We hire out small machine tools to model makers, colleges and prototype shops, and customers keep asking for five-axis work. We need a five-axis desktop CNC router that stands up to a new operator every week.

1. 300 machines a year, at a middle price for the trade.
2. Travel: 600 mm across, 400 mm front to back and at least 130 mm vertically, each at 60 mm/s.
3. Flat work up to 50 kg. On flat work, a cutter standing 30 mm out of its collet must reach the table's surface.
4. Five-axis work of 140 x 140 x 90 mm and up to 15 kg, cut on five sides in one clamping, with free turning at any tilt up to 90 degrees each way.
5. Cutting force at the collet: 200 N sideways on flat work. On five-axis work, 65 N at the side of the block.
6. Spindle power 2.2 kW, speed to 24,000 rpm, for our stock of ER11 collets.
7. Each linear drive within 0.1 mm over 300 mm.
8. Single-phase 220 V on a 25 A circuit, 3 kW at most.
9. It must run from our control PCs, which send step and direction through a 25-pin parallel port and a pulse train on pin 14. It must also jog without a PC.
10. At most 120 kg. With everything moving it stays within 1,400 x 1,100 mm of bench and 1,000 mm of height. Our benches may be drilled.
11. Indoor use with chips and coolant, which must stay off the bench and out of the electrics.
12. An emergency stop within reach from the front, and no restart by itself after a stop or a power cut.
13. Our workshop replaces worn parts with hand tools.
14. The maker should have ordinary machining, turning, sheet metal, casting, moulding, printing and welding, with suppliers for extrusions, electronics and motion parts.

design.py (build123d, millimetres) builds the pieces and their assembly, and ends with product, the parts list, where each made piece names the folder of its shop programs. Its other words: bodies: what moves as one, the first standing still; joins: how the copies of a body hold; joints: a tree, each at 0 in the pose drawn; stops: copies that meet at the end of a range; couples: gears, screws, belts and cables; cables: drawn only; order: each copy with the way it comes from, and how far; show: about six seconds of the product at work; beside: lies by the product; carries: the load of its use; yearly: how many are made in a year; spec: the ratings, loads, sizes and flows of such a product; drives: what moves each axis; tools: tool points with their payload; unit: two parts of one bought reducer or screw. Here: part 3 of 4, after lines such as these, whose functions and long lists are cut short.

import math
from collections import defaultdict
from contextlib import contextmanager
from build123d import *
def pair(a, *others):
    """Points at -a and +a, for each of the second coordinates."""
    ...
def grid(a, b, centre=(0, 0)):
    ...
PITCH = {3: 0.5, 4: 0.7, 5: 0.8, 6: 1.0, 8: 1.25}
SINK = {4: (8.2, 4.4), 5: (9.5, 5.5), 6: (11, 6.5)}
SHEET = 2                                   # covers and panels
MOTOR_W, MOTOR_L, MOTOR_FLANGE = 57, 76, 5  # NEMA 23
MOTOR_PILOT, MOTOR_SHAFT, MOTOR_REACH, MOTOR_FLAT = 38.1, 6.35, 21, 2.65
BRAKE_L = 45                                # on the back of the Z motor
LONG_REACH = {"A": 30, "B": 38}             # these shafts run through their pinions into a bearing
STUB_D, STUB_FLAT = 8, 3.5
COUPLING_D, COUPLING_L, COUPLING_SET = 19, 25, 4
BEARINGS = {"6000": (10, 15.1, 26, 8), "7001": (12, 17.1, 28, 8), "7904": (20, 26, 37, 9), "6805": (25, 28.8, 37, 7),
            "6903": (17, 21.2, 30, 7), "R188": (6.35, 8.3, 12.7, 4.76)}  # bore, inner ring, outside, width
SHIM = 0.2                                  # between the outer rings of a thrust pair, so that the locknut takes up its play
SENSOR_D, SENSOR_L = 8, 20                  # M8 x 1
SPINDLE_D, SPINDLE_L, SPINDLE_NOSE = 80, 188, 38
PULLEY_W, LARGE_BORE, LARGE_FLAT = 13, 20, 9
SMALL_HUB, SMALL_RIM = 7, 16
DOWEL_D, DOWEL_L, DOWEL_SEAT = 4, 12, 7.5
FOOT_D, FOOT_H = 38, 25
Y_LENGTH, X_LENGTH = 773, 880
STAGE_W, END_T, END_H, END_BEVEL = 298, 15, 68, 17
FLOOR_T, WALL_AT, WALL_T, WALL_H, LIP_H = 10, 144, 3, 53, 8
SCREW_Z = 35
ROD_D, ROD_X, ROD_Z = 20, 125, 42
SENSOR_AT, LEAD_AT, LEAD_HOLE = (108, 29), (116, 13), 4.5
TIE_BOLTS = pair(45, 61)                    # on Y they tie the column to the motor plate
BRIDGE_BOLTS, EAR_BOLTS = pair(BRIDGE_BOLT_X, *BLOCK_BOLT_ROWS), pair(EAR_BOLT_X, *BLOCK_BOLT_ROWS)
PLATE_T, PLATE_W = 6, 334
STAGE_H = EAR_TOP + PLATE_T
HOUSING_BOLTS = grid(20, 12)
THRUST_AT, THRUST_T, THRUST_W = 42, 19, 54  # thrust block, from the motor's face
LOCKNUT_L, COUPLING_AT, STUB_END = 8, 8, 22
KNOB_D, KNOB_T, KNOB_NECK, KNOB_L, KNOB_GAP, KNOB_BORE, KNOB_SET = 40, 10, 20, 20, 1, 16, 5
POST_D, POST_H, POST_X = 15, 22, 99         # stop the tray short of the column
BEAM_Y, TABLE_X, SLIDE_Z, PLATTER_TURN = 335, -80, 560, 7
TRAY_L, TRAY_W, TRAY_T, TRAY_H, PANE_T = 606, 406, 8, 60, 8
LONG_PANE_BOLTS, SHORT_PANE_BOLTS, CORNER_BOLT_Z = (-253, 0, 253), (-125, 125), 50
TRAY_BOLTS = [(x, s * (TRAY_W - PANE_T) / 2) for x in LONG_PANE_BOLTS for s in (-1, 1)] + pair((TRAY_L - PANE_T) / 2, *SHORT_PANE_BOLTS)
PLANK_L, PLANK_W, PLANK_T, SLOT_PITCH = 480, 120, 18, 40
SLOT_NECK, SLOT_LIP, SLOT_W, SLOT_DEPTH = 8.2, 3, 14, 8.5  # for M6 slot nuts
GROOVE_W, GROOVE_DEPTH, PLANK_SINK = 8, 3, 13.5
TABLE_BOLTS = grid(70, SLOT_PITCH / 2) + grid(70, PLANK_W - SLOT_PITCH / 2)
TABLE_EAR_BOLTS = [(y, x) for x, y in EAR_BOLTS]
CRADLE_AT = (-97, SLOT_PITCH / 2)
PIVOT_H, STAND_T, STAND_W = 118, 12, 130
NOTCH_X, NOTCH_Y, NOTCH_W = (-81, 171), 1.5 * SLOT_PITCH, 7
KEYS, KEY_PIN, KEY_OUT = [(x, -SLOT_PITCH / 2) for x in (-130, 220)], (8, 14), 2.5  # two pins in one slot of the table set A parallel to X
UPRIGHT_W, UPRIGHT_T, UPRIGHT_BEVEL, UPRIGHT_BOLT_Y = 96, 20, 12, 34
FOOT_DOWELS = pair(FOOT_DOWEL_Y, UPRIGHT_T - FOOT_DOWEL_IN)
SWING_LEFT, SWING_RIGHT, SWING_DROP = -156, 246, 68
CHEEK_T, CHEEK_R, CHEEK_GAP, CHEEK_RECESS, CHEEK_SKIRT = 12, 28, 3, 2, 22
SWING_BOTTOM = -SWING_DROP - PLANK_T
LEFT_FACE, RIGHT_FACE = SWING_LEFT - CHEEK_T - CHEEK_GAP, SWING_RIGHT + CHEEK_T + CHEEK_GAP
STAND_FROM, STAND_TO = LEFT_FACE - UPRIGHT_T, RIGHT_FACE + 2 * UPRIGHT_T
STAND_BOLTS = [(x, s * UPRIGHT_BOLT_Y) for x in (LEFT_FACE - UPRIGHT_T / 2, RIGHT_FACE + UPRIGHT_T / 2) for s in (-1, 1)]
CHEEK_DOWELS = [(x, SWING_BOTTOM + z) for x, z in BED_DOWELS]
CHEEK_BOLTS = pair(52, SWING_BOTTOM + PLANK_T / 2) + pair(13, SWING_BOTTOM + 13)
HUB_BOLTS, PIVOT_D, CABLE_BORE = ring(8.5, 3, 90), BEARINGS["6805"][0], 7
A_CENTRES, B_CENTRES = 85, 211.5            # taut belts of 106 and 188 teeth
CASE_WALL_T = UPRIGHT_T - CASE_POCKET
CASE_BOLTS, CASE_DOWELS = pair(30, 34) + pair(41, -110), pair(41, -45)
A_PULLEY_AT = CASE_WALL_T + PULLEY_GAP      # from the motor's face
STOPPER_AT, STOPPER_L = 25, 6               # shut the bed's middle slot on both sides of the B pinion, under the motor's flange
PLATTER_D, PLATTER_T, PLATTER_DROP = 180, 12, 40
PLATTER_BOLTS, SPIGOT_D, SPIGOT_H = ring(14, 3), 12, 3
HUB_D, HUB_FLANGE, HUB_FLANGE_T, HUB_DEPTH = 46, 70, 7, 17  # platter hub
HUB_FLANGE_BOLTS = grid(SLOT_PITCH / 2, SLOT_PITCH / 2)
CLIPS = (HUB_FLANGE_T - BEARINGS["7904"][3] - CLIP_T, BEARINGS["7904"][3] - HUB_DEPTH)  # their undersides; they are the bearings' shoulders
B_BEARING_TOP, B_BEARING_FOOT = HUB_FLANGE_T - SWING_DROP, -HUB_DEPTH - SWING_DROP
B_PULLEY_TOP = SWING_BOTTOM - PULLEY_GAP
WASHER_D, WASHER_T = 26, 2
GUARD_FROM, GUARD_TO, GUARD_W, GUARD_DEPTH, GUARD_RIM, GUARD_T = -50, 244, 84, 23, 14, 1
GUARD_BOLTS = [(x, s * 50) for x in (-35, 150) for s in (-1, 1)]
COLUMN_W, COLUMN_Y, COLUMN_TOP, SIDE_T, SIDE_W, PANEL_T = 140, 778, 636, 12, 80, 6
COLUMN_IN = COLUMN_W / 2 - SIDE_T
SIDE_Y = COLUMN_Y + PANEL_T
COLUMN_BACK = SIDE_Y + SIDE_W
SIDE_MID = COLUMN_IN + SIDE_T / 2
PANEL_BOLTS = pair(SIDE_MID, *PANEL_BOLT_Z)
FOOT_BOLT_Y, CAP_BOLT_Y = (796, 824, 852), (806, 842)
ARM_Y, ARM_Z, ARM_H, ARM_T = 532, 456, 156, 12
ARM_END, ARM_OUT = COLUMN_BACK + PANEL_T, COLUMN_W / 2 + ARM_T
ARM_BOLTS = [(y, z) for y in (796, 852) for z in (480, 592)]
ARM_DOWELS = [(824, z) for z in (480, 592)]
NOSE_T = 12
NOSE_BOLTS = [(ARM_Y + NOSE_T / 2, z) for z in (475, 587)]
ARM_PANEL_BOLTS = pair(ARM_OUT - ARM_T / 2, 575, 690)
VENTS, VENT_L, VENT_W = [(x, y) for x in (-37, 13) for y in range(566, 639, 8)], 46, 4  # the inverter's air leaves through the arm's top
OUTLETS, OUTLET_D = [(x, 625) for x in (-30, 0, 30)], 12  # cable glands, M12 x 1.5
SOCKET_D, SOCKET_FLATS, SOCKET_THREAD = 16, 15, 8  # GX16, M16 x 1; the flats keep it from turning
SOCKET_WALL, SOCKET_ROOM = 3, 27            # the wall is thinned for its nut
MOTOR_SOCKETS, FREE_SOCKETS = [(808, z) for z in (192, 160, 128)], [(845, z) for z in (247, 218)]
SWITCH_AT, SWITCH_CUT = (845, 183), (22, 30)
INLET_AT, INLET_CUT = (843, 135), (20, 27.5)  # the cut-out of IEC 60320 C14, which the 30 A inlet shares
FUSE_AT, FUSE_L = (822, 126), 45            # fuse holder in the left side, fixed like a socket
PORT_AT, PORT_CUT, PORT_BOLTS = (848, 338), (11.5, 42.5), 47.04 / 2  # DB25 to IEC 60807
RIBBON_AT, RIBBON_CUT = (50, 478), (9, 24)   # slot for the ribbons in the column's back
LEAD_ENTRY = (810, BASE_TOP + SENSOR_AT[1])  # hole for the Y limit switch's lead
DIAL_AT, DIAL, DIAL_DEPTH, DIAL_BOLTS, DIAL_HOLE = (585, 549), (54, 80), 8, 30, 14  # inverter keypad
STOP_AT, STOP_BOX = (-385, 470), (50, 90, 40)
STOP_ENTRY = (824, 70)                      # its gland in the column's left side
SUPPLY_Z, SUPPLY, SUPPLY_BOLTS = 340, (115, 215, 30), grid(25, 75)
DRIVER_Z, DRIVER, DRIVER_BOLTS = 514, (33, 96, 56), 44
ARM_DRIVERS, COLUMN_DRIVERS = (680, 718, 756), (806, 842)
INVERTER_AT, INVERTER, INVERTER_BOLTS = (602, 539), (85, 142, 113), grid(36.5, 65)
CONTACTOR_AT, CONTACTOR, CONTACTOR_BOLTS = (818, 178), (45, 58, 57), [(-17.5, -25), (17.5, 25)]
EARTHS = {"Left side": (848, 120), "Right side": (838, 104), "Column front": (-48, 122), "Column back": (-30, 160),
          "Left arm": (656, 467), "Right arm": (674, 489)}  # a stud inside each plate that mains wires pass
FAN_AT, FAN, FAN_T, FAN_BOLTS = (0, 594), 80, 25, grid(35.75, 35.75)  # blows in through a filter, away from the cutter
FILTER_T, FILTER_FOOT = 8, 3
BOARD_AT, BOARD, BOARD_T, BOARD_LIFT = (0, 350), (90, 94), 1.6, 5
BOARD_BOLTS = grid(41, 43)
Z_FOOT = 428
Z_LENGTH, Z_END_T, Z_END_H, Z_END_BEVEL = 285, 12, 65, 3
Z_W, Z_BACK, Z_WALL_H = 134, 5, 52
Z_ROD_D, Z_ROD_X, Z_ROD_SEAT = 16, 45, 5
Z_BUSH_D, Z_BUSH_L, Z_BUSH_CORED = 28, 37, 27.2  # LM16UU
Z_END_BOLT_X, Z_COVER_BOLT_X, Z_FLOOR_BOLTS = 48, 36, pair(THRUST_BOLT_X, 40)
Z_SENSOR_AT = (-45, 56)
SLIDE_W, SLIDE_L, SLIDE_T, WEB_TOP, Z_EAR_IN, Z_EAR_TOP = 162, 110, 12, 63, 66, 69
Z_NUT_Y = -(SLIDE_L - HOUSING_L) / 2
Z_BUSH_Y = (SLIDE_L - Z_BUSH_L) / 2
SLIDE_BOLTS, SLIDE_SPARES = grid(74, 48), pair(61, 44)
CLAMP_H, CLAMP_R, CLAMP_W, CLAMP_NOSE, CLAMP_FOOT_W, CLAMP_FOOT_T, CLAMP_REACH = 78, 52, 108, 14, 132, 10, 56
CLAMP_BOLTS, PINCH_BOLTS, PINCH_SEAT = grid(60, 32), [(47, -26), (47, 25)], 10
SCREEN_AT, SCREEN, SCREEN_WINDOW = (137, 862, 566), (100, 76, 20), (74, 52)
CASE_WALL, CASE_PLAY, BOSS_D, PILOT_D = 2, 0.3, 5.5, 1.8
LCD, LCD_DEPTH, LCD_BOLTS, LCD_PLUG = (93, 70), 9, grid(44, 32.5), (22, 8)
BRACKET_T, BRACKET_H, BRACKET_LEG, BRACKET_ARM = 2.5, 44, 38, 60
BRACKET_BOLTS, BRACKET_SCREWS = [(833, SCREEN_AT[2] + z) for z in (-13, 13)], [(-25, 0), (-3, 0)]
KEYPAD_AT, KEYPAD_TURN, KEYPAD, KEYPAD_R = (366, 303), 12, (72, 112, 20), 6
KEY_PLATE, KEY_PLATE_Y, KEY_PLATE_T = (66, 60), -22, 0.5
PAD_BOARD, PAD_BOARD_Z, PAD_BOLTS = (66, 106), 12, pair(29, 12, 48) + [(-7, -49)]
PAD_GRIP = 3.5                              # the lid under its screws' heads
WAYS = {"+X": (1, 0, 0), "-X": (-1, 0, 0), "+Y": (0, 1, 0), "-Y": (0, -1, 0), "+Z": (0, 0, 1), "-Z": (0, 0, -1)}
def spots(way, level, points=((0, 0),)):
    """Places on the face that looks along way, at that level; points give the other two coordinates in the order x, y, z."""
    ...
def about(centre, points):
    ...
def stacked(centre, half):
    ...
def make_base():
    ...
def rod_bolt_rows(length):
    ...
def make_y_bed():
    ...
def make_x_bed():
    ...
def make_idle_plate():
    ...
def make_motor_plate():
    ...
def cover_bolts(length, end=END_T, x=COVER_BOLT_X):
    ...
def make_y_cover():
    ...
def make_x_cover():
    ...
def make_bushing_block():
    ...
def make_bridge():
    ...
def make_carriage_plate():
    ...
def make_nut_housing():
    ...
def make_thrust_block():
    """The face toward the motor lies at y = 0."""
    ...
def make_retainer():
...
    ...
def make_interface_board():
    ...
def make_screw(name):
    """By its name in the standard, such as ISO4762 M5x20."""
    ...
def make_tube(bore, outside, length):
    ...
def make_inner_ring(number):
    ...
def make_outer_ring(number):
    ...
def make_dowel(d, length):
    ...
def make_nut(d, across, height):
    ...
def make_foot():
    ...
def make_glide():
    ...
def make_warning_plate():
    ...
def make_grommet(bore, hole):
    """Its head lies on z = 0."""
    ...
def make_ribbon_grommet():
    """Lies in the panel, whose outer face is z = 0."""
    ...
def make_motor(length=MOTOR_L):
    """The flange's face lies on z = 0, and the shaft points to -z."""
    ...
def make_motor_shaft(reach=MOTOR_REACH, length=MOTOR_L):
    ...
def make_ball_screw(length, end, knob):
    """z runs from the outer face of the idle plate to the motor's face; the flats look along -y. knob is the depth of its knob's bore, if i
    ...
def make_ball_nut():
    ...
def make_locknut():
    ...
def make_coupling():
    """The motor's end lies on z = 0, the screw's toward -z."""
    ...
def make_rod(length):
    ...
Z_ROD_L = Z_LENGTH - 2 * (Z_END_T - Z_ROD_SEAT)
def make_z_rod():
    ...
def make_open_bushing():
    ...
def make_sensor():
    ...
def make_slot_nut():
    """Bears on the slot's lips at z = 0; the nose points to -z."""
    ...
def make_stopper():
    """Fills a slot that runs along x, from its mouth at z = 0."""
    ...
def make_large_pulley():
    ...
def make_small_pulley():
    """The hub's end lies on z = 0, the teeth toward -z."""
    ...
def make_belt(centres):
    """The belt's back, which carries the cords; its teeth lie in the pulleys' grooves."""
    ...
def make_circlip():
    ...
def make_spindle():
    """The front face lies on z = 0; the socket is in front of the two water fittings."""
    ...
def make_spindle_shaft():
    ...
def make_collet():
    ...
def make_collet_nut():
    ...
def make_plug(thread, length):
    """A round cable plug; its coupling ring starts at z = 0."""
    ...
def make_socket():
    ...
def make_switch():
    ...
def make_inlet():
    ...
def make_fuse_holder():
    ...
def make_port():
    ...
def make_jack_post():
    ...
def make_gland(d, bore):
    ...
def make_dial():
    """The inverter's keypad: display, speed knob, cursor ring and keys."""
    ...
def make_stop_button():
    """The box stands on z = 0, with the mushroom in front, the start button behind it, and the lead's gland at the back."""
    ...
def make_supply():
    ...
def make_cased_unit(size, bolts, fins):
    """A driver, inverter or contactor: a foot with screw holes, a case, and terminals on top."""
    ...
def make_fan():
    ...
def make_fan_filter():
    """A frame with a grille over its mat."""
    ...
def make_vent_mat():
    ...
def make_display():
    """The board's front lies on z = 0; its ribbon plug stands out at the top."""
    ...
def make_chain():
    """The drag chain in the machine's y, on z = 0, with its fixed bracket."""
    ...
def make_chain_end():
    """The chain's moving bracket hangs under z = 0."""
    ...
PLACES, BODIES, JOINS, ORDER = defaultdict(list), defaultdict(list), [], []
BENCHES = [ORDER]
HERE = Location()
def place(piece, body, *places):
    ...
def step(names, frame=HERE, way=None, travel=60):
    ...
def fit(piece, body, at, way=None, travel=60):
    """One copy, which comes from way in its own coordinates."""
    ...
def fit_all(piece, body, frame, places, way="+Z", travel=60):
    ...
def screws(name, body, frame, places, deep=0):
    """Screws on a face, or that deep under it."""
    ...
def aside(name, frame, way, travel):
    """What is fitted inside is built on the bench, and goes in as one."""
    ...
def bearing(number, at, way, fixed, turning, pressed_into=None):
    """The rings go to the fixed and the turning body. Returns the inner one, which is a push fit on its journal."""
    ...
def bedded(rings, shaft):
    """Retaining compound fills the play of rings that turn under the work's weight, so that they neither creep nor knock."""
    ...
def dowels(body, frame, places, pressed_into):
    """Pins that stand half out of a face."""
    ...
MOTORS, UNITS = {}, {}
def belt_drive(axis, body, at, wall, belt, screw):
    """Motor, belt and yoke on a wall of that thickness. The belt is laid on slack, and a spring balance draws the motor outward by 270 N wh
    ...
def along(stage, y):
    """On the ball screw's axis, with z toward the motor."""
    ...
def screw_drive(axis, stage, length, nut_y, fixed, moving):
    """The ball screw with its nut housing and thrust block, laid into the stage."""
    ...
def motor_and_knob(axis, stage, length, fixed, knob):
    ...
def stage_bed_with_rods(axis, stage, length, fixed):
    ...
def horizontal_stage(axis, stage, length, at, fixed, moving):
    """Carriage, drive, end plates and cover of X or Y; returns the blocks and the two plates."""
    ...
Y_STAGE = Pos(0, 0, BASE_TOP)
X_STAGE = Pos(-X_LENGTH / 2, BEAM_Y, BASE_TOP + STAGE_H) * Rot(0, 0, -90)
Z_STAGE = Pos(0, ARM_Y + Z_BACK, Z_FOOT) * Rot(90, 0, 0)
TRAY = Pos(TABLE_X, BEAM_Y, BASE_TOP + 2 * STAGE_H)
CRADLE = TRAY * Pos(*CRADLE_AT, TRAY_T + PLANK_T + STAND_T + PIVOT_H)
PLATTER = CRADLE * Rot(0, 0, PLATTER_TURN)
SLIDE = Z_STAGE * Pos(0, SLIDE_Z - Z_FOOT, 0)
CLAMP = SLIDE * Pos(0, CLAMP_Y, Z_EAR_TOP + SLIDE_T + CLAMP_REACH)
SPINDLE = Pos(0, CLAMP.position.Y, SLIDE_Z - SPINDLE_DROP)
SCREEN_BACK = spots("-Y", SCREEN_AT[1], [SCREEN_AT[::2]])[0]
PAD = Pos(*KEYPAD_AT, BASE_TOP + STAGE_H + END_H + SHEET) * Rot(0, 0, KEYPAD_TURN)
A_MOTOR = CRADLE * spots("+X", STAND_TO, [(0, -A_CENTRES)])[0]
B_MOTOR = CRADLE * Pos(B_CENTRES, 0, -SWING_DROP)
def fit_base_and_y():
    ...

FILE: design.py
def fit_x_and_table():
    stage_bed_with_rods("X", X_STAGE, X_LENGTH, "saddle")
    screws("ISO4762 M5x30", "saddle", Y_STAGE * Pos(0, BEAM_Y, 0), spots("+Z", STAGE_H + FLOOR_T, EAR_BOLTS))
    parts = horizontal_stage("X", X_STAGE, X_LENGTH, X_LENGTH / 2 + TABLE_X, "saddle", "table")
    with aside("tray and table", HERE, "+Z", 60):
        floor = fit("Tray floor", "table", TRAY)
        fit("Carriage plate", "table", TRAY * Pos(0, 0, -PLATE_T) * Rot(0, 0, -90), "-Z", 20)
        for piece, y, turn in (("Middle plank", 0, 90), ("Outer plank", PLANK_W, 90), ("Outer plank", -PLANK_W, -90)):
            fit(piece, "table", TRAY * Pos(0, y, TRAY_T) * Rot(0, 0, turn), "+Z", 30)
        for side, x in zip(("-X", "+X"), NOTCH_X):
            under = spots("+Z", TRAY_T + SLOT_LIP, [p for p in TABLE_BOLTS if p[0] * WAYS[side][0] > 0])
            over = spots("-Z", TRAY_T + PLANK_T - SLOT_LIP, stacked((CRADLE_AT[0] + x, CRADLE_AT[1]), NOTCH_Y))
            fit_all("Slot nut", "table", TRAY, under + over, side, PLANK_L / 2)
        screws("ISO10642 M6x22", "table", TRAY, spots("-Z", -PLATE_T, TABLE_BOLTS))
        panes = [fit(piece, "table", TRAY * Rot(0, 0, turn) * Pos(0, PANE_T - reach / 2, TRAY_T) * Rot(90, 0, 0), "+Y", 80)
                 for piece, turn, reach in (("Short pane", 90, TRAY_L), ("Short pane", -90, TRAY_L), ("Long pane", 0, TRAY_W), ("Long pane", 180, TRAY_W))]
        JOINS.extend([pane, floor, "glue"] for pane in panes)
        screws("ISO10642 M3x16", "table", TRAY, spots("-Z", 0, TRAY_BOLTS))
        for side in ("-Y", "+Y"):
            screws("ISO10642 M3x16", "table", TRAY, spots(side, WAYS[side][1] * TRAY_W / 2, pair((TRAY_L - PANE_T) / 2, TRAY_T + CORNER_BOLT_Z)))
    screws("ISO4762 M5x30", "table", TRAY, spots("+Z", TRAY_T + PLANK_T, TABLE_EAR_BOLTS), PLANK_SINK)
    return parts


def fit_platter():
    top, rings = CRADLE * Pos(0, 0, -SWING_DROP), []
    # Back to back, the angular contact bearings act 31 apart: 33 N m of tilting moment load one with 1.2 kN, under a third of what it bears
    with aside("platter bearing", HERE, "+Z", 60):
        hub = fit("Platter hub", "cradle", top)
        for side, clip, z in zip(("+Z", "-Z"), CLIPS, (B_BEARING_TOP - BEARINGS["7904"][3], B_BEARING_FOOT)):
            JOINS.append([fit("Circlip", "cradle", top * Pos(0, 0, clip), side, 20), hub, "snap"])
            rings.append(bearing("7904", CRADLE * Pos(0, 0, z), side, "cradle", "platter", hub))
    screws("ISO4762 M4x16", "cradle", top, spots("+Z", HUB_FLANGE_T, HUB_FLANGE_BOLTS))
    bedded(rings, fit("Platter shaft", "platter", PLATTER, "+Z", 60))
    fit("Platter spacer", "platter", PLATTER * Pos(0, 0, B_PULLEY_TOP), "-Z", 30)
    wheel = PLATTER * Pos(0, 0, B_PULLEY_TOP - PULLEY_W)
    large = fit("Large pulley", "platter", wheel, "-Z", 30)
    fit("End washer", "platter", wheel * Pos(0, 0, -WASHER_T), "-Z", 20)
    screws("ISO7380 M6x12", "platter", wheel, spots("-Z", -WASHER_T))  # takes up the bearings' play; the set screw then locks the pulley
    screws("ISO4026 M5x20", "platter", wheel, spots("+Y", LARGE_FLAT + 20, [(0, PULLEY_W / 2)]))
    fit("Platter", "platter", PLATTER * Pos(0, 0, -PLATTER_DROP - PLATTER_T), "+Z", 30)
    screws("ISO4762 M4x12", "platter", PLATTER, spots("+Z", -PLATTER_DROP, PLATTER_BOLTS), SINK[4][1])
    return large

def fit_upright(plate, out, face, shaft, way):
    with aside(plate.lower(), out, way, 60):
        at = out * Pos(0, 0, face + UPRIGHT_T) * Rot(0, 180, 0)
        stand = fit(plate, "table", at)
        dowels("table", at, spots("-Y", -PIVOT_H, FOOT_DOWELS), stand)
        bedded([bearing("6805", out * Pos(0, 0, face), "-Z", "table", "cradle", stand)], shaft)
    fit("Pivot ring", "cradle", out * Pos(0, 0, face - CHEEK_GAP), "-Z", 20)


def fit_tilt_drive(out):
    """The belt is laid and tensioned in the open case, and the upright shuts it afterwards."""
    wheel, case = out * Pos(0, 0, STAND_TO - A_PULLEY_AT - PULLEY_W), out * Pos(0, 0, STAND_TO - UPRIGHT_T)
    lid = fit("Belt case", "table", case)
    bearing("6903", out * Pos(0, 0, STAND_TO - BEARINGS["6903"][3]), "+Z", "table", "cradle", lid)
    with aside("tilt shaft", out, "-Z", 40):
        shaft = fit("Tilt shaft", "cradle", out * Pos(0, 0, RIGHT_FACE))
        large = fit("Large pulley", "cradle", wheel, "+Z", 40)
        screws("ISO4026 M5x20", "cradle", wheel, spots("+Y", LARGE_FLAT + 20, [(0, PULLEY_W / 2)]))
    small = belt_drive("A", "table", A_MOTOR, CASE_WALL_T, wheel * Pos(0, 0, PULLEY_W / 2) * Rot(0, 0, -90), "ISO4762 M4x20")
    dowels("table", case, spots("-Z", 0, CASE_DOWELS), lid)
    fit_upright("Drive upright", out, RIGHT_FACE, shaft, "-Z")
    screws("ISO4762 M4x25", "table", case, spots("+Z", UPRIGHT_T, CASE_BOLTS), SINK[4][1])
    JOINS.append([fit("Shaft grommet", "cradle", out * Pos(0, 0, STAND_TO), "+Z", 15), shaft, "press"])
    return [small, large]


def fit_cradle():
    left, right = CRADLE * Rot(90, -90, 0), CRADLE * Rot(90, 90, 0)  # z points outward along A, y up
    cheeks = [left * Pos(0, 0, -SWING_LEFT), right * Pos(0, 0, SWING_RIGHT)]
    with aside("cradle", HERE, "+Z", 80):
        bed = fit("Cradle bed", "cradle", CRADLE * Pos(0, 0, SWING_BOTTOM) * Rot(0, 0, -90))
        for x in (-STOPPER_AT, STOPPER_AT):
            stopper = place("Slot stopper", "cradle", B_MOTOR * Pos(x, 0, 0))
            BENCHES[-1].append({"put": stopper, "path": [[-x, 0, 0], [0, 0, 30]]})
            JOINS.append([*stopper, bed, "glue"])
        b_wheel = fit_platter()
        for cheek in cheeks:
            dowels("cradle", cheek, spots("+Z", 0, CHEEK_DOWELS), bed)
            fit("Cheek", "cradle", cheek, "+Z", 30)
            screws("ISO4762 M5x16", "cradle", cheek, spots("+Z", CHEEK_T, CHEEK_BOLTS), SINK[5][1])
        with aside("idle pivot", left, "+Z", 30):
            fit_upright("Idle upright", left, -LEFT_FACE, fit("Idle stub", "cradle", left * Pos(0, 0, -LEFT_FACE)), "+Z")
        with aside("tilt drive", right, "+Z", 30):
            a_pulleys = fit_tilt_drive(right)
        for cheek in cheeks:
            screws("ISO4762 M4x12", "cradle", cheek, spots("-Z", 0, HUB_BOLTS), SINK[4][1])
        b_pinion = belt_drive("B", "cradle", B_MOTOR, PLANK_T, CRADLE * Pos(0, 0, B_PULLEY_TOP - PULLEY_W / 2), "ISO4762 M4x30")
        fit("Belt guard", "cradle", CRADLE * Pos(0, 0, SWING_BOTTOM - GUARD_DEPTH), "-Z", 40)
        screws("ISO7380 M3x6", "cradle", CRADLE, spots("-Z", SWING_BOTTOM - GUARD_T, GUARD_BOLTS))
        with aside("cradle base", HERE, "-Z", 30):
            under = CRADLE * Pos(0, 0, -PIVOT_H - STAND_T)
            base = fit("Cradle base", "table", under)
            JOINS.extend([pin, base, "press"] for pin in fit_all("Cradle key", "table", under, spots("+Z", -KEY_OUT, KEYS), "-Z", 20))
        screws("ISO4762 M6x16", "table", under, spots("-Z", 0, STAND_BOLTS), SINK[6][1])
    notches = spots("+Z", -PIVOT_H, [(x, s * NOTCH_Y) for x in NOTCH_X for s in (-1, 1)])
    for piece, lift in (("ISO7089 M6", 0), ("ISO4017 M6x20", 1.6)):
        for side, row in ((-1, notches[::2]), (1, notches[1::2])):
            BENCHES[-1].append({"put": place(piece, "table", *[CRADLE * p * Pos(0, 0, lift) for p in row]), "path": [[0, 0, 21], [0, 20 * side, 0], [0, 0, 150]]})
    return a_pulleys, [b_pinion, b_wheel]


def fit_unit(piece, face, bolts, screw="ISO4762 M4x8", foot=3):
    fit(piece, "frame", face, "+Z", 30)
    screws(screw, "frame", face, spots("+Z", foot, bolts))


def fit_earth(plate, way, level):
    fit_unit("Earth lug", spots(way, level, [EARTHS[plate]])[0], [(0, 0)], foot=2)


def fit_through_wall(piece, faces):
    fit_all(piece, "frame", HERE, faces, travel=60)
    fit_all("Panel nut", "frame", HERE, [face * Pos(0, 0, -SOCKET_WALL) * Rot(180, 0, 0) for face in faces], travel=50)


def fit_column():
    front, back, out = spots("-Y", SIDE_Y)[0], spots("+Y", COLUMN_BACK)[0] * Rot(0, 0, 180), COLUMN_W / 2
    with aside("column", HERE, "+Z", 100):
        fit("Column front", "frame", front)
        fit("Power supply", "frame", spots("+Y", SIDE_Y, [(0, SUPPLY_Z)])[0] * Rot(0, 0, 180), "+Z", 30)
        screws("ISO10642 M4x10", "frame", front, spots("+Z", PANEL_T, about((0, SUPPLY_Z), SUPPLY_BOLTS)))
        fit_earth("Column front", "+Y", SIDE_Y)
        with aside("left side", HERE, "-X", 80):
            dowels("frame", HERE, spots("-X", -out, ARM_DOWELS), fit("Left side", "frame", Pos(-SIDE_MID, 0, 0)))
            fit_through_wall("Fuse holder", spots("-X", -out, [FUSE_AT]))
            fit("Gland", "frame", spots("-X", -out, [STOP_ENTRY])[0], "+Z", 20)
            for at in spots("+X", -COLUMN_IN, [(y, DRIVER_Z) for y in COLUMN_DRIVERS]):
                fit_unit("Driver", at, stacked((0, 0), DRIVER_BOLTS))
            fit_unit("Contactor", spots("+X", -COLUMN_IN, [CONTACTOR_AT])[0], CONTACTOR_BOLTS)
            fit_earth("Left side", "+X", -COLUMN_IN)
        with aside("right side", HERE, "+X", 40):
            side = fit("Right side", "frame", Pos(SIDE_MID, 0, 0))
            dowels("frame", HERE, spots("+X", out, ARM_DOWELS), side)
            fit_through_wall("Motor socket", spots("+X", out, MOTOR_SOCKETS))
            fit_through_wall("Signal socket", spots("+X", out, FREE_SOCKETS))
            for piece, at, kind in (("Mains switch", SWITCH_AT, "snap"), ("Mains inlet", INLET_AT, "snap"), ("Lead grommet", LEAD_ENTRY, "press")):
                JOINS.append([fit(piece, "frame", spots("+X", out, [at])[0], "+Z", 30), side, kind])
            fit_earth("Right side", "-X", COLUMN_IN)
            fit("Parallel port", "frame", spots("+X", out, [PORT_AT])[0], "+Z", 30)
            fit_all("Jack post", "frame", HERE, spots("+X", out + 1, stacked(PORT_AT, PORT_BOLTS)), travel=20)
        screws("ISO10642 M4x16", "frame", front, spots("+Z", PANEL_T, PANEL_BOLTS))
    screws("ISO10642 M6x25", "frame", HERE, spots("-Z", FOOT_H, pair(SIDE_MID, *FOOT_BOLT_Y)))
    fit_all("Tie spacer", "frame", Y_STAGE, spots("+Y", Y_LENGTH, TIE_BOLTS), "-Y", 20)
    screws("ISO4762 M4x20", "frame", Y_STAGE, spots("+Y", SIDE_Y, TIE_BOLTS))
    with aside("column back", back, "+Z", 50):
        panel = fit("Column back", "frame", back)
        JOINS.append([fit("Ribbon grommet", "frame", spots("+Y", ARM_END, [RIBBON_AT])[0], "+Z", 15), panel, "snap"])
        fit_earth("Column back", "-Y", COLUMN_BACK)
        fit("Fan", "frame", spots("-Y", COLUMN_BACK, [FAN_AT])[0], "+Z", 30)
        fit_unit("Fan filter", spots("+Y", ARM_END, [FAN_AT])[0], FAN_BOLTS, "ISO4762 M4x40", FILTER_FOOT)
        fit_all("ISO4032 M4", "frame", HERE, spots("-Y", COLUMN_BACK - FAN_T, about(FAN_AT, FAN_BOLTS)), travel=15)
        board = spots("-Y", COLUMN_BACK, [BOARD_AT])[0]
        fit_all("Board spacer", "frame", board, spots("+Z", 0, BOARD_BOLTS), travel=10)
        fit_unit("Interface board", board * Pos(0, 0, BOARD_LIFT), BOARD_BOLTS, "ISO4762 M3x12", BOARD_T)
    screws("ISO10642 M4x16", "frame", back, spots("+Z", PANEL_T, PANEL_BOLTS))
    fit("Column cap", "frame", Pos(0, 0, COLUMN_TOP), "+Z", 20)
    screws("ISO7380 M4x8", "frame", HERE, spots("+Z", COLUMN_TOP + SHEET, pair(SIDE_MID, *CAP_BOLT_Y)))
    fit_all("Plug", "frame", HERE, spots("+X", COLUMN_W / 2 + 3, MOTOR_SOCKETS), travel=20)


def fit_arm():
    with aside("left arm", HERE, "-X", 120):
        fit("Left arm", "frame", Pos(ARM_T / 2 - ARM_OUT, 0, 0))
        for at in spots("+X", -COLUMN_W / 2, [(y, DRIVER_Z) for y in ARM_DRIVERS]):
            fit_unit("Driver", at, stacked((0, 0), DRIVER_BOLTS))
        fit_unit("Inverter", spots("+X", -COLUMN_W / 2, [INVERTER_AT])[0], INVERTER_BOLTS)
        fit_earth("Left arm", "+X", -COLUMN_W / 2)
    with aside("right arm", HERE, "+X", 30):
        fit("Right arm", "frame", Pos(ARM_OUT - ARM_T / 2, 0, 0))
        fit("Inverter keypad", "frame", spots("+X", ARM_OUT - DIAL_DEPTH, [DIAL_AT])[0], "+Z", 20)
        screws("ISO4762 M3x8", "frame", HERE, spots("-X", COLUMN_W / 2, stacked(DIAL_AT, DIAL_BOLTS)))
        fit_earth("Right arm", "-X", COLUMN_W / 2)
    for side in ("-X", "+X"):
        screws("ISO4762 M6x16", "frame", HERE, spots(side, WAYS[side][0] * ARM_OUT, ARM_BOLTS), SINK[6][1])


def fit_z():
    far = Z_STAGE * Pos(0, Z_LENGTH, 0) * Rot(0, 0, 180)
    with aside("Z stage", HERE, "-Y", 40):
        fit("Z back", "frame", Z_STAGE)
        fit("Z housing", "frame", Z_STAGE, "+Z", 20)
        screws("ISO10642 M5x12", "frame", Z_STAGE, spots("+Z", FLOOR_T, Z_FLOOR_BOLTS))
        screw_drive("Z", Z_STAGE, Z_LENGTH, SLIDE_Z - Z_FOOT + Z_NUT_Y, "frame", "head")
        with aside("Z carriage", Z_STAGE, "+Z", 70):
            carriage = fit("Z carriage", "head", SLIDE)
            for side in ("-Y", "+Y"):
                fit_all("Closed bushing", "head", SLIDE, spots(side, WAYS[side][1] * (SLIDE_L / 2 - Z_BUSH_L), pair(Z_ROD_X, SCREW_Z)), travel=50)
            screws("ISO4026 M5x12", "head", SLIDE, spots("+Z", SCREW_Z + Z_BUSH_D / 2 + 12, grid(Z_ROD_X, Z_BUSH_Y)))
            screws("ISO10642 M4x8", "head", SLIDE, spots("+Y", SLIDE_L / 2, [Z_SENSOR_AT]))
        screws("ISO10642 M5x16", "head", SLIDE, spots("+Z", WEB_TOP, about((0, Z_NUT_Y), HOUSING_BOLTS)))
        fit_all("Z shaft", "frame", Z_STAGE, spots("+Y", Z_END_T - Z_ROD_SEAT, pair(Z_ROD_X, SCREW_Z)), travel=Z_LENGTH)
        with aside("Z idle end", Z_STAGE, "-Y", 40):
            idle = fit("Z foot plate", "frame", Z_STAGE)
            bearing("6000", along(Z_STAGE, Z_END_T - BEARINGS["6000"][3]), "+Z", "frame", "Z screw", idle)
        driven = fit("Z motor plate", "frame", far, "-Y", 30)
        for end in (Z_STAGE, far):
            screws("ISO10642 M5x16", "frame", end, spots("-Y", 0, pair(Z_ROD_X, SCREW_Z)))
        screws("ISO4762 M5x16", "frame", Z_STAGE, spots("-Z", Z_BACK - NOSE_T, z_end_bolts()), SINK[5][1])
        motor_and_knob("Z", Z_STAGE, Z_LENGTH, "frame", False)  # a knob would hang in the way of tilting work
        fit("Limit switch", "frame", Z_STAGE * spots("+Y", Z_LENGTH - Z_END_T + 0.5, [Z_SENSOR_AT])[0], "+Z", 30)
        fit("Z cover", "frame", Z_STAGE * Pos(0, 0, Z_END_H), "+Z", 30)
        screws("ISO7380 M3x8", "frame", Z_STAGE, spots("+Z", Z_END_H + SHEET, cover_bolts(Z_LENGTH, Z_END_T, Z_COVER_BOLT_X)))
    for side in ("-X", "+X"):
        screws("ISO4762 M5x16", "frame", HERE, spots(side, WAYS[side][0] * ARM_OUT, NOSE_BOLTS), SINK[5][1])
    fit("Arm floor", "frame", Pos(0, 0, ARM_Z - SHEET), "-Z", 30)
    with aside("arm top", HERE, "+Z", 30):
        top = fit("Arm top", "frame", Pos(0, 0, ARM_Z + ARM_H))
        JOINS.append([fit("Vent mat", "frame", spots("-Z", ARM_Z + ARM_H, [((VENTS[0][0] + VENTS[-1][0]) / 2, INVERTER_AT[0])])[0], "+Z", 20), top, "glue"])
    for side, z in (("-Z", ARM_Z - SHEET), ("+Z", ARM_Z + ARM_H + SHEET)):
        screws("ISO7380 M4x8", "frame", HERE, spots(side, z, ARM_PANEL_BOLTS))
    fit_all("Gland", "frame", HERE, spots("-Y", COLUMN_Y, OUTLETS), travel=20)
    fit("Slide plate", "head", SLIDE * Pos(0, 0, Z_EAR_TOP), "+Z", 20)
    screws("ISO4762 M5x16", "head", SLIDE, spots("+Z", Z_EAR_TOP + SLIDE_T, SLIDE_BOLTS), SINK[5][1])
    clamp = fit("Spindle clamp", "head", CLAMP, "+Z", 20)
    screws("ISO4762 M6x20", "head", CLAMP, spots("+Z", CLAMP_FOOT_T - CLAMP_REACH, CLAMP_BOLTS))
    MOTORS["spindle"] = step(place("Spindle", "head", SPINDLE) + place("Spindle shaft", "spindle", SPINDLE), HERE, "+Z", 200)
    JOINS.append([MOTORS["spindle"][0], clamp, "clamp"])
    screws("ISO4762 M6x25", "head", CLAMP, spots("+Z", PINCH_SEAT, PINCH_BOLTS))
    fit("Spindle plug", "head", SPINDLE * Pos(0, -4, SPINDLE_L + 8), "+Z", 20)
    for piece in ("Collet", "Collet nut"):
        fit(piece, "spindle", SPINDLE * Pos(0, 0, -SPINDLE_NOSE), "-Z", 25)
    return carriage, idle, driven


def fit_screen_and_keypad():
    with aside("screen", HERE, "+X", 30):
        fit("Screen case", "frame", SCREEN_BACK)
        fit("Display", "frame", SCREEN_BACK * Pos(0, 0, SCREEN[2] - LCD_DEPTH), "-Z", 30)
        fit("Screen lid", "frame", SCREEN_BACK, "-Z", 20)
        screws("TAPPING 2.2x16", "frame", SCREEN_BACK, spots("-Z", 0, LCD_BOLTS))
        fit("Screen bracket", "frame", SCREEN_BACK * Pos(ARM_OUT - SCREEN_AT[0], 0, -BRACKET_T), "-Z", 50)
        screws("TAPPING 2.9x9.5", "frame", SCREEN_BACK, spots("-Z", -BRACKET_T, BRACKET_SCREWS))
    screws("ISO7380 M4x10", "frame", HERE, spots("+X", ARM_OUT + BRACKET_T, BRACKET_BOLTS))
    with aside("keypad", HERE, "+Z", 30):
        case = fit("Keypad case", "keypad", PAD)
        JOINS.append([fit("Key plate", "keypad", PAD * Pos(0, 0, KEYPAD[2] - KEY_PLATE_T), "+Z", 10), case, "glue"])
        for piece in ("Number keys", "Jog keys"):
            fit(piece, "keypad", PAD * Pos(0, 0, KEYPAD[2] - CASE_WALL), "-Z", 30)
        fit("Keypad board", "keypad", PAD * Pos(0, 0, PAD_BOARD_Z), "-Z", 30)
        fit("Keypad lid", "keypad", PAD, "-Z", 20)
        screws("TAPPING 2.2x9.5", "keypad", PAD, spots("-Z", 0, PAD_BOLTS), PAD_BOARD_Z - PAD_GRIP)


Y_BLOCKS, Y_IDLE, _ = fit_base_and_y()
X_BLOCKS, X_IDLE, X_DRIVEN = fit_x_and_table()
fit_column()
fit_arm()
Z_CARRIAGE, Z_IDLE, Z_DRIVEN = fit_z()
A_PULLEYS, B_PULLEYS = fit_cradle()
fit_screen_and_keypad()
STOP_BUTTON = fit("Stop button", "frame", Pos(*STOP_AT), "-X", 120)


def copies(piece, shape=None):
    shape = make_screw(piece) if shape is None else shape
    return [at * shape for at in PLACES[piece]]


if __name__ == "__main__":
    assembly = Compound(children=[
        *copies("Base", make_base()),  # Base
        *copies("Foot", make_foot()),  # Foot
        *copies("Y bed", make_y_bed()),  # Y bed
        *copies("Y shaft", make_rod(Y_LENGTH)),  # Y shaft
        *copies("Stop post", make_tube(6.4, POST_D, POST_H)),  # Stop post
        *copies("Y ball nut", make_ball_nut()),  # Y ball nut
        *copies("Y ball screw", make_ball_screw(Y_LENGTH, END_T, KNOB_BORE)),  # Y ball screw
        *copies("Nut housing", make_nut_housing()),  # Nut housing
        *copies("Thrust block", make_thrust_block()),  # Thrust block
        *copies("Bearing 7001 outer ring", make_outer_ring("7001")),  # Bearing 7001 outer ring
        *copies("Bearing 7001 inner ring", make_inner_ring("7001")),  # Bearing 7001 inner ring
        *copies("Shim", make_tube(20, 27.9, SHIM)),  # Shim
        *copies("Retainer", make_retainer()),  # Retainer
        *copies("Locknut", make_locknut()),  # Locknut
        *copies("Bushing block", make_bushing_block()),  # Bushing block
        *copies("Open bushing", make_open_bushing()),  # Open bushing
        *copies("Bridge", make_bridge()),  # Bridge
        *copies("Glide", make_glide()),  # Glide
        *copies("Idle plate", make_idle_plate()),  # Idle plate
        *copies("Bearing 6000 outer ring", make_outer_ring("6000")),  # Bearing 6000 outer ring
        *copies("Bearing 6000 inner ring", make_inner_ring("6000")),  # Bearing 6000 inner ring
        *copies("Motor plate", make_motor_plate()),  # Motor plate
        *copies("Stepper motor", make_motor()),  # Stepper motor
        *copies("Motor shaft", make_motor_shaft()),  # Motor shaft
        *copies("A stepper", make_motor()),  # A stepper
        *copies("A stepper shaft", make_motor_shaft(LONG_REACH["A"])),  # A stepper shaft
        *copies("B stepper", make_motor()),  # B stepper
        *copies("B stepper shaft", make_motor_shaft(LONG_REACH["B"])),  # B stepper shaft
        *copies("Z stepper", make_motor(MOTOR_L + BRAKE_L)),  # Z stepper
        *copies("Z stepper shaft", make_motor_shaft(length=MOTOR_L + BRAKE_L)),  # Z stepper shaft
        *copies("Coupling", make_coupling()),  # Coupling
        *copies("Knob", make_knob()),  # Knob
        *copies("Limit switch", make_sensor()),  # Limit switch
        *copies("Y cover", make_y_cover()),  # Y cover
        *copies("Lead grommet", make_grommet(2.5, LEAD_HOLE)),  # Lead grommet
        *copies("Lead gland", make_gland(SENSOR_D, 2.5)),  # Lead gland
        *copies("Warning plate", make_warning_plate()),  # Warning plate
        *copies("Drag chain", make_chain()),  # Drag chain
        *copies("Chain end", make_chain_end()),  # Chain end
        *copies("Carriage plate", make_carriage_plate()),  # Carriage plate
        *copies("X bed", make_x_bed()),  # X bed
        *copies("X shaft", make_rod(X_LENGTH)),  # X shaft
        *copies("X ball nut", make_ball_nut()),  # X ball nut
        *copies("X ball screw", make_ball_screw(X_LENGTH, END_T, None)),  # X ball screw
        *copies("X cover", make_x_cover()),  # X cover
        *copies("Tray floor", make_tray_floor()),  # Tray floor
        *copies("Middle plank", make_middle_plank()),  # Middle plank
        *copies("Outer plank", make_outer_plank()),  # Outer plank
        *copies("Slot nut", make_slot_nut()),  # Slot nut
        *copies("Short pane", make_short_pane()),  # Short pane
        *copies("Long pane", make_long_pane()),  # Long pane
        *copies("Column front", make_column_front()),  # Column front
        *copies("Power supply", make_supply()),  # Power supply
        *copies("Earth lug", make_tube(4.3, 9, 2)),  # Earth lug
        *copies("Left side", make_left_side()),  # Left side
        *copies("Driver", make_cased_unit(DRIVER, stacked((0, 0), DRIVER_BOLTS), 6)),  # Driver
        *copies("Contactor", make_cased_unit(CONTACTOR, CONTACTOR_BOLTS, 0)),  # Contactor
        *copies("Fuse holder", make_fuse_holder()),  # Fuse holder
        *copies("Right side", make_right_side()),  # Right side
        *copies("Motor socket", make_socket()),  # Motor socket
        *copies("Signal socket", make_socket()),  # Signal socket
        *copies("Panel nut", make_nut(SOCKET_D, 19, 3)),  # Panel nut
        *copies("Mains switch", make_switch()),  # Mains switch
        *copies("Mains inlet", make_inlet()),  # Mains inlet
        *copies("Parallel port", make_port()),  # Parallel port
        *copies("Jack post", make_jack_post()),  # Jack post
        *copies("Tie spacer", make_tube(4.3, 10, COLUMN_Y - Y_LENGTH)),  # Tie spacer
        *copies("Column back", make_column_back()),  # Column back
        *copies("Ribbon grommet", make_ribbon_grommet()),  # Ribbon grommet
        *copies("Fan", make_fan()),  # Fan
        *copies("Fan filter", make_fan_filter()),  # Fan filter
        *copies("Board spacer", make_tube(3.2, 6, BOARD_LIFT)),  # Board spacer
        *copies("Interface board", make_interface_board()),  # Interface board
        *copies("Column cap", make_column_cap()),  # Column cap
        *copies("Plug", make_plug(SOCKET_D, 36)),  # Plug
        *copies("Left arm", make_left_arm()),  # Left arm
        *copies("Inverter", make_cased_unit(INVERTER, INVERTER_BOLTS, 5)),  # Inverter
        *copies("Stop button", make_stop_button()),  # Stop button
        *copies("Right arm", make_right_arm()),  # Right arm
        *copies("Inverter keypad", make_dial()),  # Inverter keypad
        *copies("Z back", make_z_back()),  # Z back
        *copies("Z housing", make_z_housing()),  # Z housing
        *copies("Z ball nut", make_ball_nut()),  # Z ball nut
        *copies("Z ball screw", make_ball_screw(Z_LENGTH, Z_END_T, None)),  # Z ball screw
        *copies("Z carriage", make_z_carriage()),  # Z carriage
        *copies("Closed bushing", make_tube(Z_ROD_D + 0.03, Z_BUSH_D, Z_BUSH_L)),  # Closed bushing
        *copies("Z shaft", make_z_rod()),  # Z shaft
        *copies("Z foot plate", make_z_foot_plate()),  # Z foot plate
        *copies("Z motor plate", make_z_motor_plate()),  # Z motor plate
        *copies("Z cover", make_z_cover()),  # Z cover
        *copies("Arm floor", make_arm_floor()),  # Arm floor
        *copies("Arm top", make_arm_top()),  # Arm top
        *copies("Vent mat", make_vent_mat()),  # Vent mat
        *copies("Gland", make_gland(OUTLET_D, 7)),  # Gland
        *copies("Slide plate", make_slide_plate()),  # Slide plate
        *copies("Spindle clamp", make_spindle_clamp()),  # Spindle clamp
        *copies("Spindle", make_spindle()),  # Spindle
        *copies("Spindle shaft", make_spindle_shaft()),  # Spindle shaft
        *copies("Spindle plug", make_plug(18, 50)),  # Spindle plug
        *copies("Collet", make_collet()),  # Collet
        *copies("Collet nut", make_collet_nut()),  # Collet nut
        *copies("Cradle bed", make_cradle_bed()),  # Cradle bed
        *copies("Slot stopper", make_stopper()),  # Slot stopper
        *copies("Platter hub", make_platter_hub()),  # Platter hub
        *copies("Circlip", make_circlip()),  # Circlip
        *copies("Bearing 7904 outer ring", make_outer_ring("7904")),  # Bearing 7904 outer ring
        *copies("Bearing 7904 inner ring", make_inner_ring("7904")),  # Bearing 7904 inner ring
        *copies("Platter shaft", make_platter_shaft()),  # Platter shaft
        *copies("Platter spacer", make_platter_spacer()),  # Platter spacer
        *copies("Large pulley", make_large_pulley()),  # Large pulley
        *copies("End washer", make_end_washer()),  # End washer
        *copies("Platter", make_platter()),  # Platter
        *copies("Small pulley", make_small_pulley()),  # Small pulley
        *copies("B belt", make_belt(B_CENTRES)),  # B belt
        *copies("Pinion yoke", make_pinion_yoke()),  # Pinion yoke
        *copies("Bearing R188 outer ring", make_outer_ring("R188")),  # Bearing R188 outer ring
        *copies("Bearing R188 inner ring", make_inner_ring("R188")),  # Bearing R188 inner ring
        *copies("Belt guard", make_belt_guard()),  # Belt guard
        *copies("Cheek", make_cheek()),  # Cheek
        *copies("Idle stub", make_idle_stub()),  # Idle stub
        *copies("Idle upright", make_idle_upright()),  # Idle upright
        *copies("Bearing 6805 outer ring", make_outer_ring("6805")),  # Bearing 6805 outer ring
        *copies("Bearing 6805 inner ring", make_inner_ring("6805")),  # Bearing 6805 inner ring
        *copies("Pivot ring", make_tube(PIVOT_D + 0.1, 28, CHEEK_GAP)),  # Pivot ring
        *copies("Tilt shaft", make_tilt_shaft()),  # Tilt shaft
        *copies("Drive upright", make_drive_upright()),  # Drive upright
        *copies("Cradle base", make_cradle_base()),  # Cradle base
        *copies("Dowel", make_dowel(DOWEL_D, DOWEL_L)),  # Dowel
        *copies("Cradle key", make_dowel(*KEY_PIN)),  # Cradle key
        *copies("Belt case", make_belt_case()),  # Belt case
        *copies("Bearing 6903 outer ring", make_outer_ring("6903")),  # Bearing 6903 outer ring
        *copies("Bearing 6903 inner ring", make_inner_ring("6903")),  # Bearing 6903 inner ring
        *copies("A belt", make_belt(A_CENTRES)),  # A belt
        *copies("Shaft grommet", make_grommet(5, CABLE_BORE)),  # Shaft grommet
        *copies("Screen case", make_screen_case()),  # Screen case
        *copies("Display", make_display()),  # Display
        *copies("Screen lid", make_screen_lid()),  # Screen lid
        *copies("Screen bracket", make_screen_bracket()),  # Screen bracket
        *copies("Keypad case", make_keypad_case()),  # Keypad case
        *copies("Key plate", make_key_plate()),  # Key plate
        *copies("Number keys", make_number_keys()),  # Number keys
        *copies("Jog keys", make_jog_keys()),  # Jog keys
        *copies("Keypad board", make_keypad_board()),  # Keypad board
        *copies("Keypad lid", make_keypad_lid()),  # Keypad lid
        *copies("ISO10642 M3x16"),  # ISO10642 M3x16
        *copies("ISO10642 M4x10"),  # ISO10642 M4x10
        *copies("ISO10642 M4x16"),  # ISO10642 M4x16
        *copies("ISO10642 M4x8"),  # ISO10642 M4x8
        *copies("ISO10642 M5x12"),  # ISO10642 M5x12
        *copies("ISO10642 M5x16"),  # ISO10642 M5x16
        *copies("ISO10642 M6x22"),  # ISO10642 M6x22
        *copies("ISO10642 M6x25"),  # ISO10642 M6x25
        *copies("ISO4017 M6x20"),  # ISO4017 M6x20
        *copies("ISO4026 M3x5"),  # ISO4026 M3x5
        *copies("ISO4026 M4x6"),  # ISO4026 M4x6
        *copies("ISO4026 M5x12"),  # ISO4026 M5x12
        *copies("ISO4026 M5x16"),  # ISO4026 M5x16

        *copies("ISO4026 M5x20"),  # ISO4026 M5x20
        *copies("ISO4032 M4", make_nut(4, 7, 3.2)),  # ISO4032 M4
        *copies("ISO4762 M3x12"),  # ISO4762 M3x12
        *copies("ISO4762 M3x8"),  # ISO4762 M3x8
        *copies("ISO4762 M4x12"),  # ISO4762 M4x12
        *copies("ISO4762 M4x16"),  # ISO4762 M4x16
        *copies("ISO4762 M4x20"),  # ISO4762 M4x20
        *copies("ISO4762 M4x25"),  # ISO4762 M4x25
        *copies("ISO4762 M4x30"),  # ISO4762 M4x30
        *copies("ISO4762 M4x40"),  # ISO4762 M4x40
        *copies("ISO4762 M4x8"),  # ISO4762 M4x8
        *copies("ISO4762 M5x12"),  # ISO4762 M5x12
        *copies("ISO4762 M5x16"),  # ISO4762 M5x16
        *copies("ISO4762 M5x20"),  # ISO4762 M5x20
        *copies("ISO4762 M5x30"),  # ISO4762 M5x30
        *copies("ISO4762 M5x35"),  # ISO4762 M5x35
        *copies("ISO4762 M5x40"),  # ISO4762 M5x40
        *copies("ISO4762 M5x45"),  # ISO4762 M5x45
        *copies("ISO4762 M6x16"),  # ISO4762 M6x16
        *copies("ISO4762 M6x18"),  # ISO4762 M6x18
        *copies("ISO4762 M6x20"),  # ISO4762 M6x20
        *copies("ISO4762 M6x25"),  # ISO4762 M6x25
        *copies("ISO4762 M6x30"),  # ISO4762 M6x30
        *copies("ISO7089 M6", make_tube(6.4, 12, 1.6)),  # ISO7089 M6
        *copies("ISO7380 M3x6"),  # ISO7380 M3x6
        *copies("ISO7380 M3x8"),  # ISO7380 M3x8
        *copies("ISO7380 M4x10"),  # ISO7380 M4x10
        *copies("ISO7380 M4x8"),  # ISO7380 M4x8
        *copies("ISO7380 M6x12"),  # ISO7380 M6x12
        *copies("TAPPING 2.2x16"),  # TAPPING 2.2x16
        *copies("TAPPING 2.2x9.5"),  # TAPPING 2.2x9.5
        *copies("TAPPING 2.9x9.5"),  # TAPPING 2.9x9.5
    ])


# ======== The product
ALUMINIUM, PROFILE, PANEL = "aluminium 6061-T6", "aluminium 6063-T6", "aluminium 5052-H32"
SILVER, BLUE, BLACK = "#c4c7cb anodised aluminium", "#22b4d6 plastic", "black paint"
MADE = {  # material, finish
    **dict.fromkeys(("Base", "Idle plate", "Motor plate", "Bridge", "Nut housing", "Thrust block", "Knob", "Cradle base", "Idle upright", "Drive upright",
                     "Belt case", "Pinion yoke", "Cheek", "Platter", "Platter hub", "Left side", "Right side", "Column front", "Column back", "Left arm", "Right arm",
                     "Z back", "Z foot plate", "Z motor plate", "Slide plate"), (ALUMINIUM, SILVER)),
    **dict.fromkeys(("Y bed", "X bed", "Bushing block", "Middle plank", "Outer plank", "Cradle bed", "Z housing", "Z carriage", "Spindle clamp"), (PROFILE, SILVER)),
    **dict.fromkeys(("Y cover", "X cover", "Z cover", "Column cap", "Arm top", "Arm floor"), (PANEL, SILVER)),
    **dict.fromkeys(("Carriage plate", "Retainer", "End washer"), ("mild steel S235", "zinc steel")),
    **dict.fromkeys(("Idle stub", "Tilt shaft", "Platter shaft", "Platter spacer"), ("steel C45", "blackened steel")),
    **dict.fromkeys(("Belt guard", "Screen bracket"), ("stainless steel 304", "stainless steel")),
    **dict.fromkeys(("Long pane", "Short pane"), ("acrylic", "clear")),
    **dict.fromkeys(("Screen case", "Screen lid", "Keypad case", "Keypad lid"), ("PA12", BLUE)),
    **dict.fromkeys(("Interface board", "Keypad board"), ("FR4", "green plastic")),
    "Tray floor": ("phenolic laminate", "#c4691c plastic"),
    "Key plate": ("PC", "#6b6470 plastic"),
    "Number keys": ("silicone", "#e6d23c plastic"),
    "Jog keys": ("silicone", "#e8903c plastic"),
}


def thread(d, start, end, male=False, pitch=None):
    return {"male": male, "d": d, "pitch": pitch or PITCH[d], "from": list(start), "to": list(end)}


def bought(name, finish, material, grams, *threads, **more):
    return {"bought": name, "finish": finish, "material": material, "grams": grams, **({"threads": list(threads)} if threads else {}), **more}


def ball_screw_set(axis, length):
    name = f"ball screw SFU1605-C7 with nut, {length} long, ends machined"
    return {f"{axis} ball screw": bought(name, "steel", "steel", round(1.4 * length), thread(12, (0, 0, length - THRUST_AT), (0, 0, length - COUPLING_AT - COUPLING_L - 0.5), True, 1)),
            f"{axis} ball nut": bought(name, "steel", "steel", 210)}


def guide_shaft(length):
    inside = length - 2 * END_T
    return bought(f"hardened chromed shaft 20 h6 x {inside}, tapped M5", "chrome", "steel", round(2.45 * inside),
                  thread(5, (0, END_T, 0), (0, END_T + 14, 0)), thread(5, (0, length - END_T, 0), (0, length - END_T - 14, 0)),
                  *[thread(5, (0, y, -ROD_D / 2), (0, y, 12 - ROD_D / 2)) for y in rod_bolt_rows(length)])


STEPPER, SPINDLE_MOTOR = "stepper motor NEMA 23, 57 x 76, 3 A, 1.8 N m", "water-cooled spindle motor 80 mm, 2.2 kW, 220 V, 24000 rpm, ER11"
BRAKED_STEPPER = f"{STEPPER}, with spring-applied brake 24 V, 1 N m, {MOTOR_L + BRAKE_L} long in all"
CHAIN = "drag chain 10.5 x 16, R 18, with end brackets"
WALL_THREAD = thread(SOCKET_D, (0, 0, 0), (0, 0, -SOCKET_THREAD), True, 1)
BOUGHT = {
    **{name: {"bought": name} for name in PLACES if name.startswith(("ISO", "TAPPING"))},
    **{f"Bearing {number} {part} ring": {"bought": f"BEARING {number}"} for number in ("6000", "6805", "6903") for part in ("inner", "outer")},
    **{f"Bearing {number} {part} ring": bought(name, "steel", "steel", share * grams) for part, share in (("inner", 0.25), ("outer", 0.75))
       for number, name, grams in (("7001", "angular contact ball bearing 7001-2RS, 12 x 28 x 8", 21), ("7904", "angular contact ball bearing 7904-2RS, 20 x 37 x 9", 37),
                                   ("R188", "ball bearing R188-2RS, 6.35 x 12.7 x 4.76", 2.4))},
    **ball_screw_set("Y", Y_LENGTH), **ball_screw_set("X", X_LENGTH), **ball_screw_set("Z", Z_LENGTH),
    "Dowel": {"bought": "ISO2338 4x12"},  # m6, pressed into reamed H7 holes; the mating piece has one such hole and a slot
    "Cradle key": {"bought": "ISO2338 8x14"},
    "Y shaft": guide_shaft(Y_LENGTH),
    "X shaft": guide_shaft(X_LENGTH),
    "Z shaft": bought(f"hardened chromed shaft 16 h6 x {Z_ROD_L}, tapped M5", "chrome", "steel", 425, thread(5, (0, 0, 0), (0, 0, 12)), thread(5, (0, 0, Z_ROD_L), (0, 0, Z_ROD_L - 12))),
    "Open bushing": bought("linear ball bushing LM20UU-OP", "steel", "steel", 75),
    "Closed bushing": bought("linear ball bushing LM16UU", "steel", "steel", 69),
    "Stepper motor": bought(STEPPER, BLACK, "steel", 1030),
    "Motor shaft": bought(STEPPER, "steel", "steel", 22),
    **{f"{axis} stepper": bought(f"{STEPPER}, shaft {reach} long", BLACK, "steel", 1030) for axis, reach in LONG_REACH.items()},
    **{f"{axis} stepper shaft": bought(f"{STEPPER}, shaft {reach} long", "steel", "steel", 26) for axis, reach in LONG_REACH.items()},
    "Z stepper": bought(BRAKED_STEPPER, BLACK, "steel", 1430),
    "Z stepper shaft": bought(BRAKED_STEPPER, "steel", "steel", 34),
    "Coupling": bought("helical coupling 19 x 25, bores 6.35 and 8", "aluminium", "aluminium", 14,
                       *[thread(4, (0, COUPLING_D / 2, z), (0, d / 2, z)) for z, d in ((-COUPLING_SET, MOTOR_SHAFT), (COUPLING_SET - COUPLING_L, STUB_D))]),
    "Locknut": bought("bearing locknut M12 x 1 with locking screw", "blackened steel", "steel", 8, thread(12, (0, 0, 0), (0, 0, LOCKNUT_L), pitch=1)),
    "Shim": bought("shim ring DIN 988 20 x 28 x 0.2", "steel", "steel", 0.5),
    "Limit switch": bought("inductive proximity sensor M8 x 1, 3 mm, 24 V NPN", "black plastic", "brass", 10, thread(SENSOR_D, (0, 0, 0), (0, 0, SENSOR_L - 2), True, 1)),
    "Foot": bought("rubber machine foot 38 x 25 with M8 steel stud", "black rubber", "steel", 45, thread(8, (0, 0, 0), (0, 0, 9), True)),
    "Stop post": bought("steel spacer sleeve 6.4 x 15 x 22", "zinc steel", "steel", 25),
    "Tie spacer": bought("steel spacer sleeve 4.3 x 10 x 5", "zinc steel", "steel", 2.5),
    "Glide": bought("self-adhesive felt strip 20 x 2 x 240", "grey plastic", "felt", 2.5),
    "Warning plate": bought("self-adhesive printed plate 80 x 36 x 1: NO WORK UNLESS BOLTED TO THE BENCH", "#e6d23c plastic", "PC", 3.5),
    "Drag chain": bought(CHAIN, "black plastic", "PA6", 45),
    "Chain end": bought(CHAIN, "black plastic", "PA6", 4, thread(4, (0, 0, 0), (0, 0, -13))),
    "Slot nut": bought("T-slot nut M6 for slot 8", "zinc steel", "steel", 9, thread(6, (0, 0, 0.5 - SLOT_LIP), (0, 0, 5))),
    "Large pulley": bought("timing pulley 3GT, 78 teeth, bore 20, for belt 12", "aluminium", "aluminium", 135, thread(5, (0, 32, PULLEY_W / 2), (0, LARGE_BORE / 2, PULLEY_W / 2))),
    "Small pulley": bought("timing pulley 3GT, 13 teeth, bore 6.35, for belt 12", "steel", "steel", 16, thread(3, (0, SMALL_RIM / 2, -COUPLING_SET), (0, MOTOR_SHAFT / 2, -COUPLING_SET))),
    "A belt": bought("timing belt 318-3GT-12, 3 mm pitch", "black rubber", "rubber", 10),
    "B belt": bought("timing belt 564-3GT-12, 3 mm pitch", "black rubber", "rubber", 17),
    "Pivot ring": bought("steel spacer ring 25 x 28 x 3", "blackened steel", "steel", 3),
    "Slot stopper": bought("rubber filler profile for slot 8, cut 6 long", "black rubber", "rubber", 0.7),
    "Circlip": bought("circlip DIN 472 37 x 1.5", "blackened steel", "spring steel", 3.5, flexible=True),
    "Spindle": bought(SPINDLE_MOTOR, "stainless steel", "stainless steel", 4900, thread(18, (0, -4, SPINDLE_L + 4), (0, -4, SPINDLE_L + 14), True, 1)),
    "Spindle shaft": bought(SPINDLE_MOTOR, "steel", "steel", 300, thread(14, (0, 0, 4 - SPINDLE_NOSE), (0, 0, 14 - SPINDLE_NOSE), True, 0.75)),
    "Collet": bought("collet ER11, 6 mm", "steel", "spring steel", 5),
    "Collet nut": bought("collet nut ER11-A, M14 x 0.75", "blackened steel", "steel", 12, thread(14, (0, 0, 3), (0, 0, 13), pitch=0.75)),
    "Spindle plug": bought("circular plug, 4 pins, 250 V 15 A", "chrome", "zinc", 35, thread(18, (0, 0, 0), (0, 0, 6), pitch=1)),
    "Plug": bought("circular plug GX16, 7 pins, keyed, 4 A", "chrome", "zinc", 16, thread(SOCKET_D, (0, 0, 0), (0, 0, 6), pitch=1)),
    "Signal socket": bought("circular panel socket GX16, 2 pins, keyed", "chrome", "zinc", 10, WALL_THREAD),
    "Motor socket": bought("circular panel socket GX16, 7 pins, keyed, 4 A", "chrome", "zinc", 10, WALL_THREAD, thread(SOCKET_D, (0, 0, 2), (0, 0, 9), True, 1)),
    "Panel nut": bought("panel nut M16 x 1, 19 across flats", "chrome", "brass", 3, thread(SOCKET_D, (0, 0, 0), (0, 0, 3), pitch=1)),
    "Mains switch": bought("snap-in rocker switch, 22 x 30, 2 poles, 250 V 30 A", "#5a1410 plastic", "PA6", 14),
    "Mains inlet": bought("snap-in mains inlet Saf-D-Grid, 2 poles and earth, 250 V 30 A", "black plastic", "PA6", 14),
    "Fuse holder": bought("panel fuse holder M16 x 1, 30 A, with ceramic fuse 6.3 x 32, T 25 A 250 V", "black plastic", "PA6", 14, WALL_THREAD),
    "Parallel port": bought("panel connector DB25 for ribbon cable", "steel", "steel", 12),
    "Jack post": bought("D-sub jack post, 4-40 UNC inside, stud M3 x 7", "chrome", "brass", 1, thread(3, (0, 0, 0), (0, 0, -7), True)),
    "Power supply": bought("switching power supply 24 V 350 W", "zinc steel", "aluminium", 760, *[thread(4, (x, y, 0), (x, y, 6)) for x, y in SUPPLY_BOLTS]),
    "Driver": bought("stepper driver 24 V, 4.5 A, 5 A peak", BLACK, "aluminium", 200),
    "Inverter": bought("frequency inverter 220 V 2.2 kW 400 Hz", "dark grey plastic", "aluminium", 1100),
    "Inverter keypad": bought("remote keypad for frequency inverter", "#1c1e2a plastic", "ABS", 45, *[thread(3, (x, y, 0), (x, y, 6)) for x, y in stacked((0, 0), DIAL_BOLTS)]),
    "Contactor": bought("mini contactor, 3 poles 22 A and a holding contact, coil 24 V DC with suppressor", "light grey plastic", "PA6", 225),
    "Gland": bought("cable gland M12 x 1.5, for 3 to 7", "black plastic", "PA6", 3, thread(OUTLET_D, (0, 0, 0), (0, 0, -PANEL_T), True, 1.5)),
    "Lead gland": bought("cable gland M8 x 1, for 2 to 3.5", "chrome", "brass", 7, thread(SENSOR_D, (0, 0, 0), (0, 0, -PANEL_T), True, 1)),
    "Lead grommet": bought("rubber push-in grommet for hole 4.5", "black rubber", "rubber", 0.2),
    "Shaft grommet": bought("rubber push-in grommet for hole 7", "black rubber", "rubber", 0.3),
    "Ribbon grommet": bought("rubber grommet for flat cable, slot 9 x 24", "black rubber", "rubber", 1.5),
    "Earth lug": bought("ring terminal M4 with toothed washer", "brass", "brass", 0.8),
    "Stop button": bought("push-button box with latching emergency stop, 2 NC, and start button, 1 NO, 5 A", "red plastic", "PA6", 130),
    "Fan": bought("fan 80 x 80 x 25, 24 V 4 W, 85 m3/h", "black plastic", "PBT-GF30", 85),
    "Fan filter": bought("fan filter 80, frame with finger guard and mat", "black plastic", "ABS", 22),
    "Vent mat": bought("open-cell filter foam 100 x 84 x 12, self-adhesive at its rim", "dark grey plastic", "foam", 3),
    "Board spacer": bought("nylon spacer 3.2 x 6 x 5", "white plastic", "PA6", 0.2),
    "Display": bought("graphic LCD module 128 x 64, 5 V, with ribbon plug", "#101c4a plastic", "glass", 75),
}


# ---- Wiring
def unit(a, b):
    return [round(v, 3) for v in (Vector(*b) - Vector(*a)).normalized()]


def laid(d, *corners, body="frame"):
    """A cable's way through corners, each rounded to three and a half diameters."""
    way = [[body, list(corners[0]), unit(*corners[:2])]]
    for a, b, c in zip(corners, corners[1:], corners[2:]):
        into, out = Vector(*unit(a, b)), Vector(*unit(b, c))
        turn = math.radians(into.get_angle(out))
        back = max(3.5 * d * math.tan(turn / 2), d)
        arc = [(into * -back, into), ((out - into).normalized() * back * math.tan(turn / 4), (into + out).normalized()), (out * back, out)]
        way += [[body, [round(v, 2) for v in Vector(*b) + off], [round(v, 3) for v in run]] for off, run in arc]
    return way + [[body, list(corners[-1]), unit(*corners[-2:])]]


def hung(body, *points):
    """Points of a cable that hangs free; it finds its own direction there."""
    return [[body, list(p), None] for p in points]


def cable(d, finish, way):
    way = [[body, at, ahead or unit(way[k - 1][1], way[k + 1][1])] for k, (body, at, ahead) in enumerate(way)]
    return {"d": d, "finish": finish, "through": way}
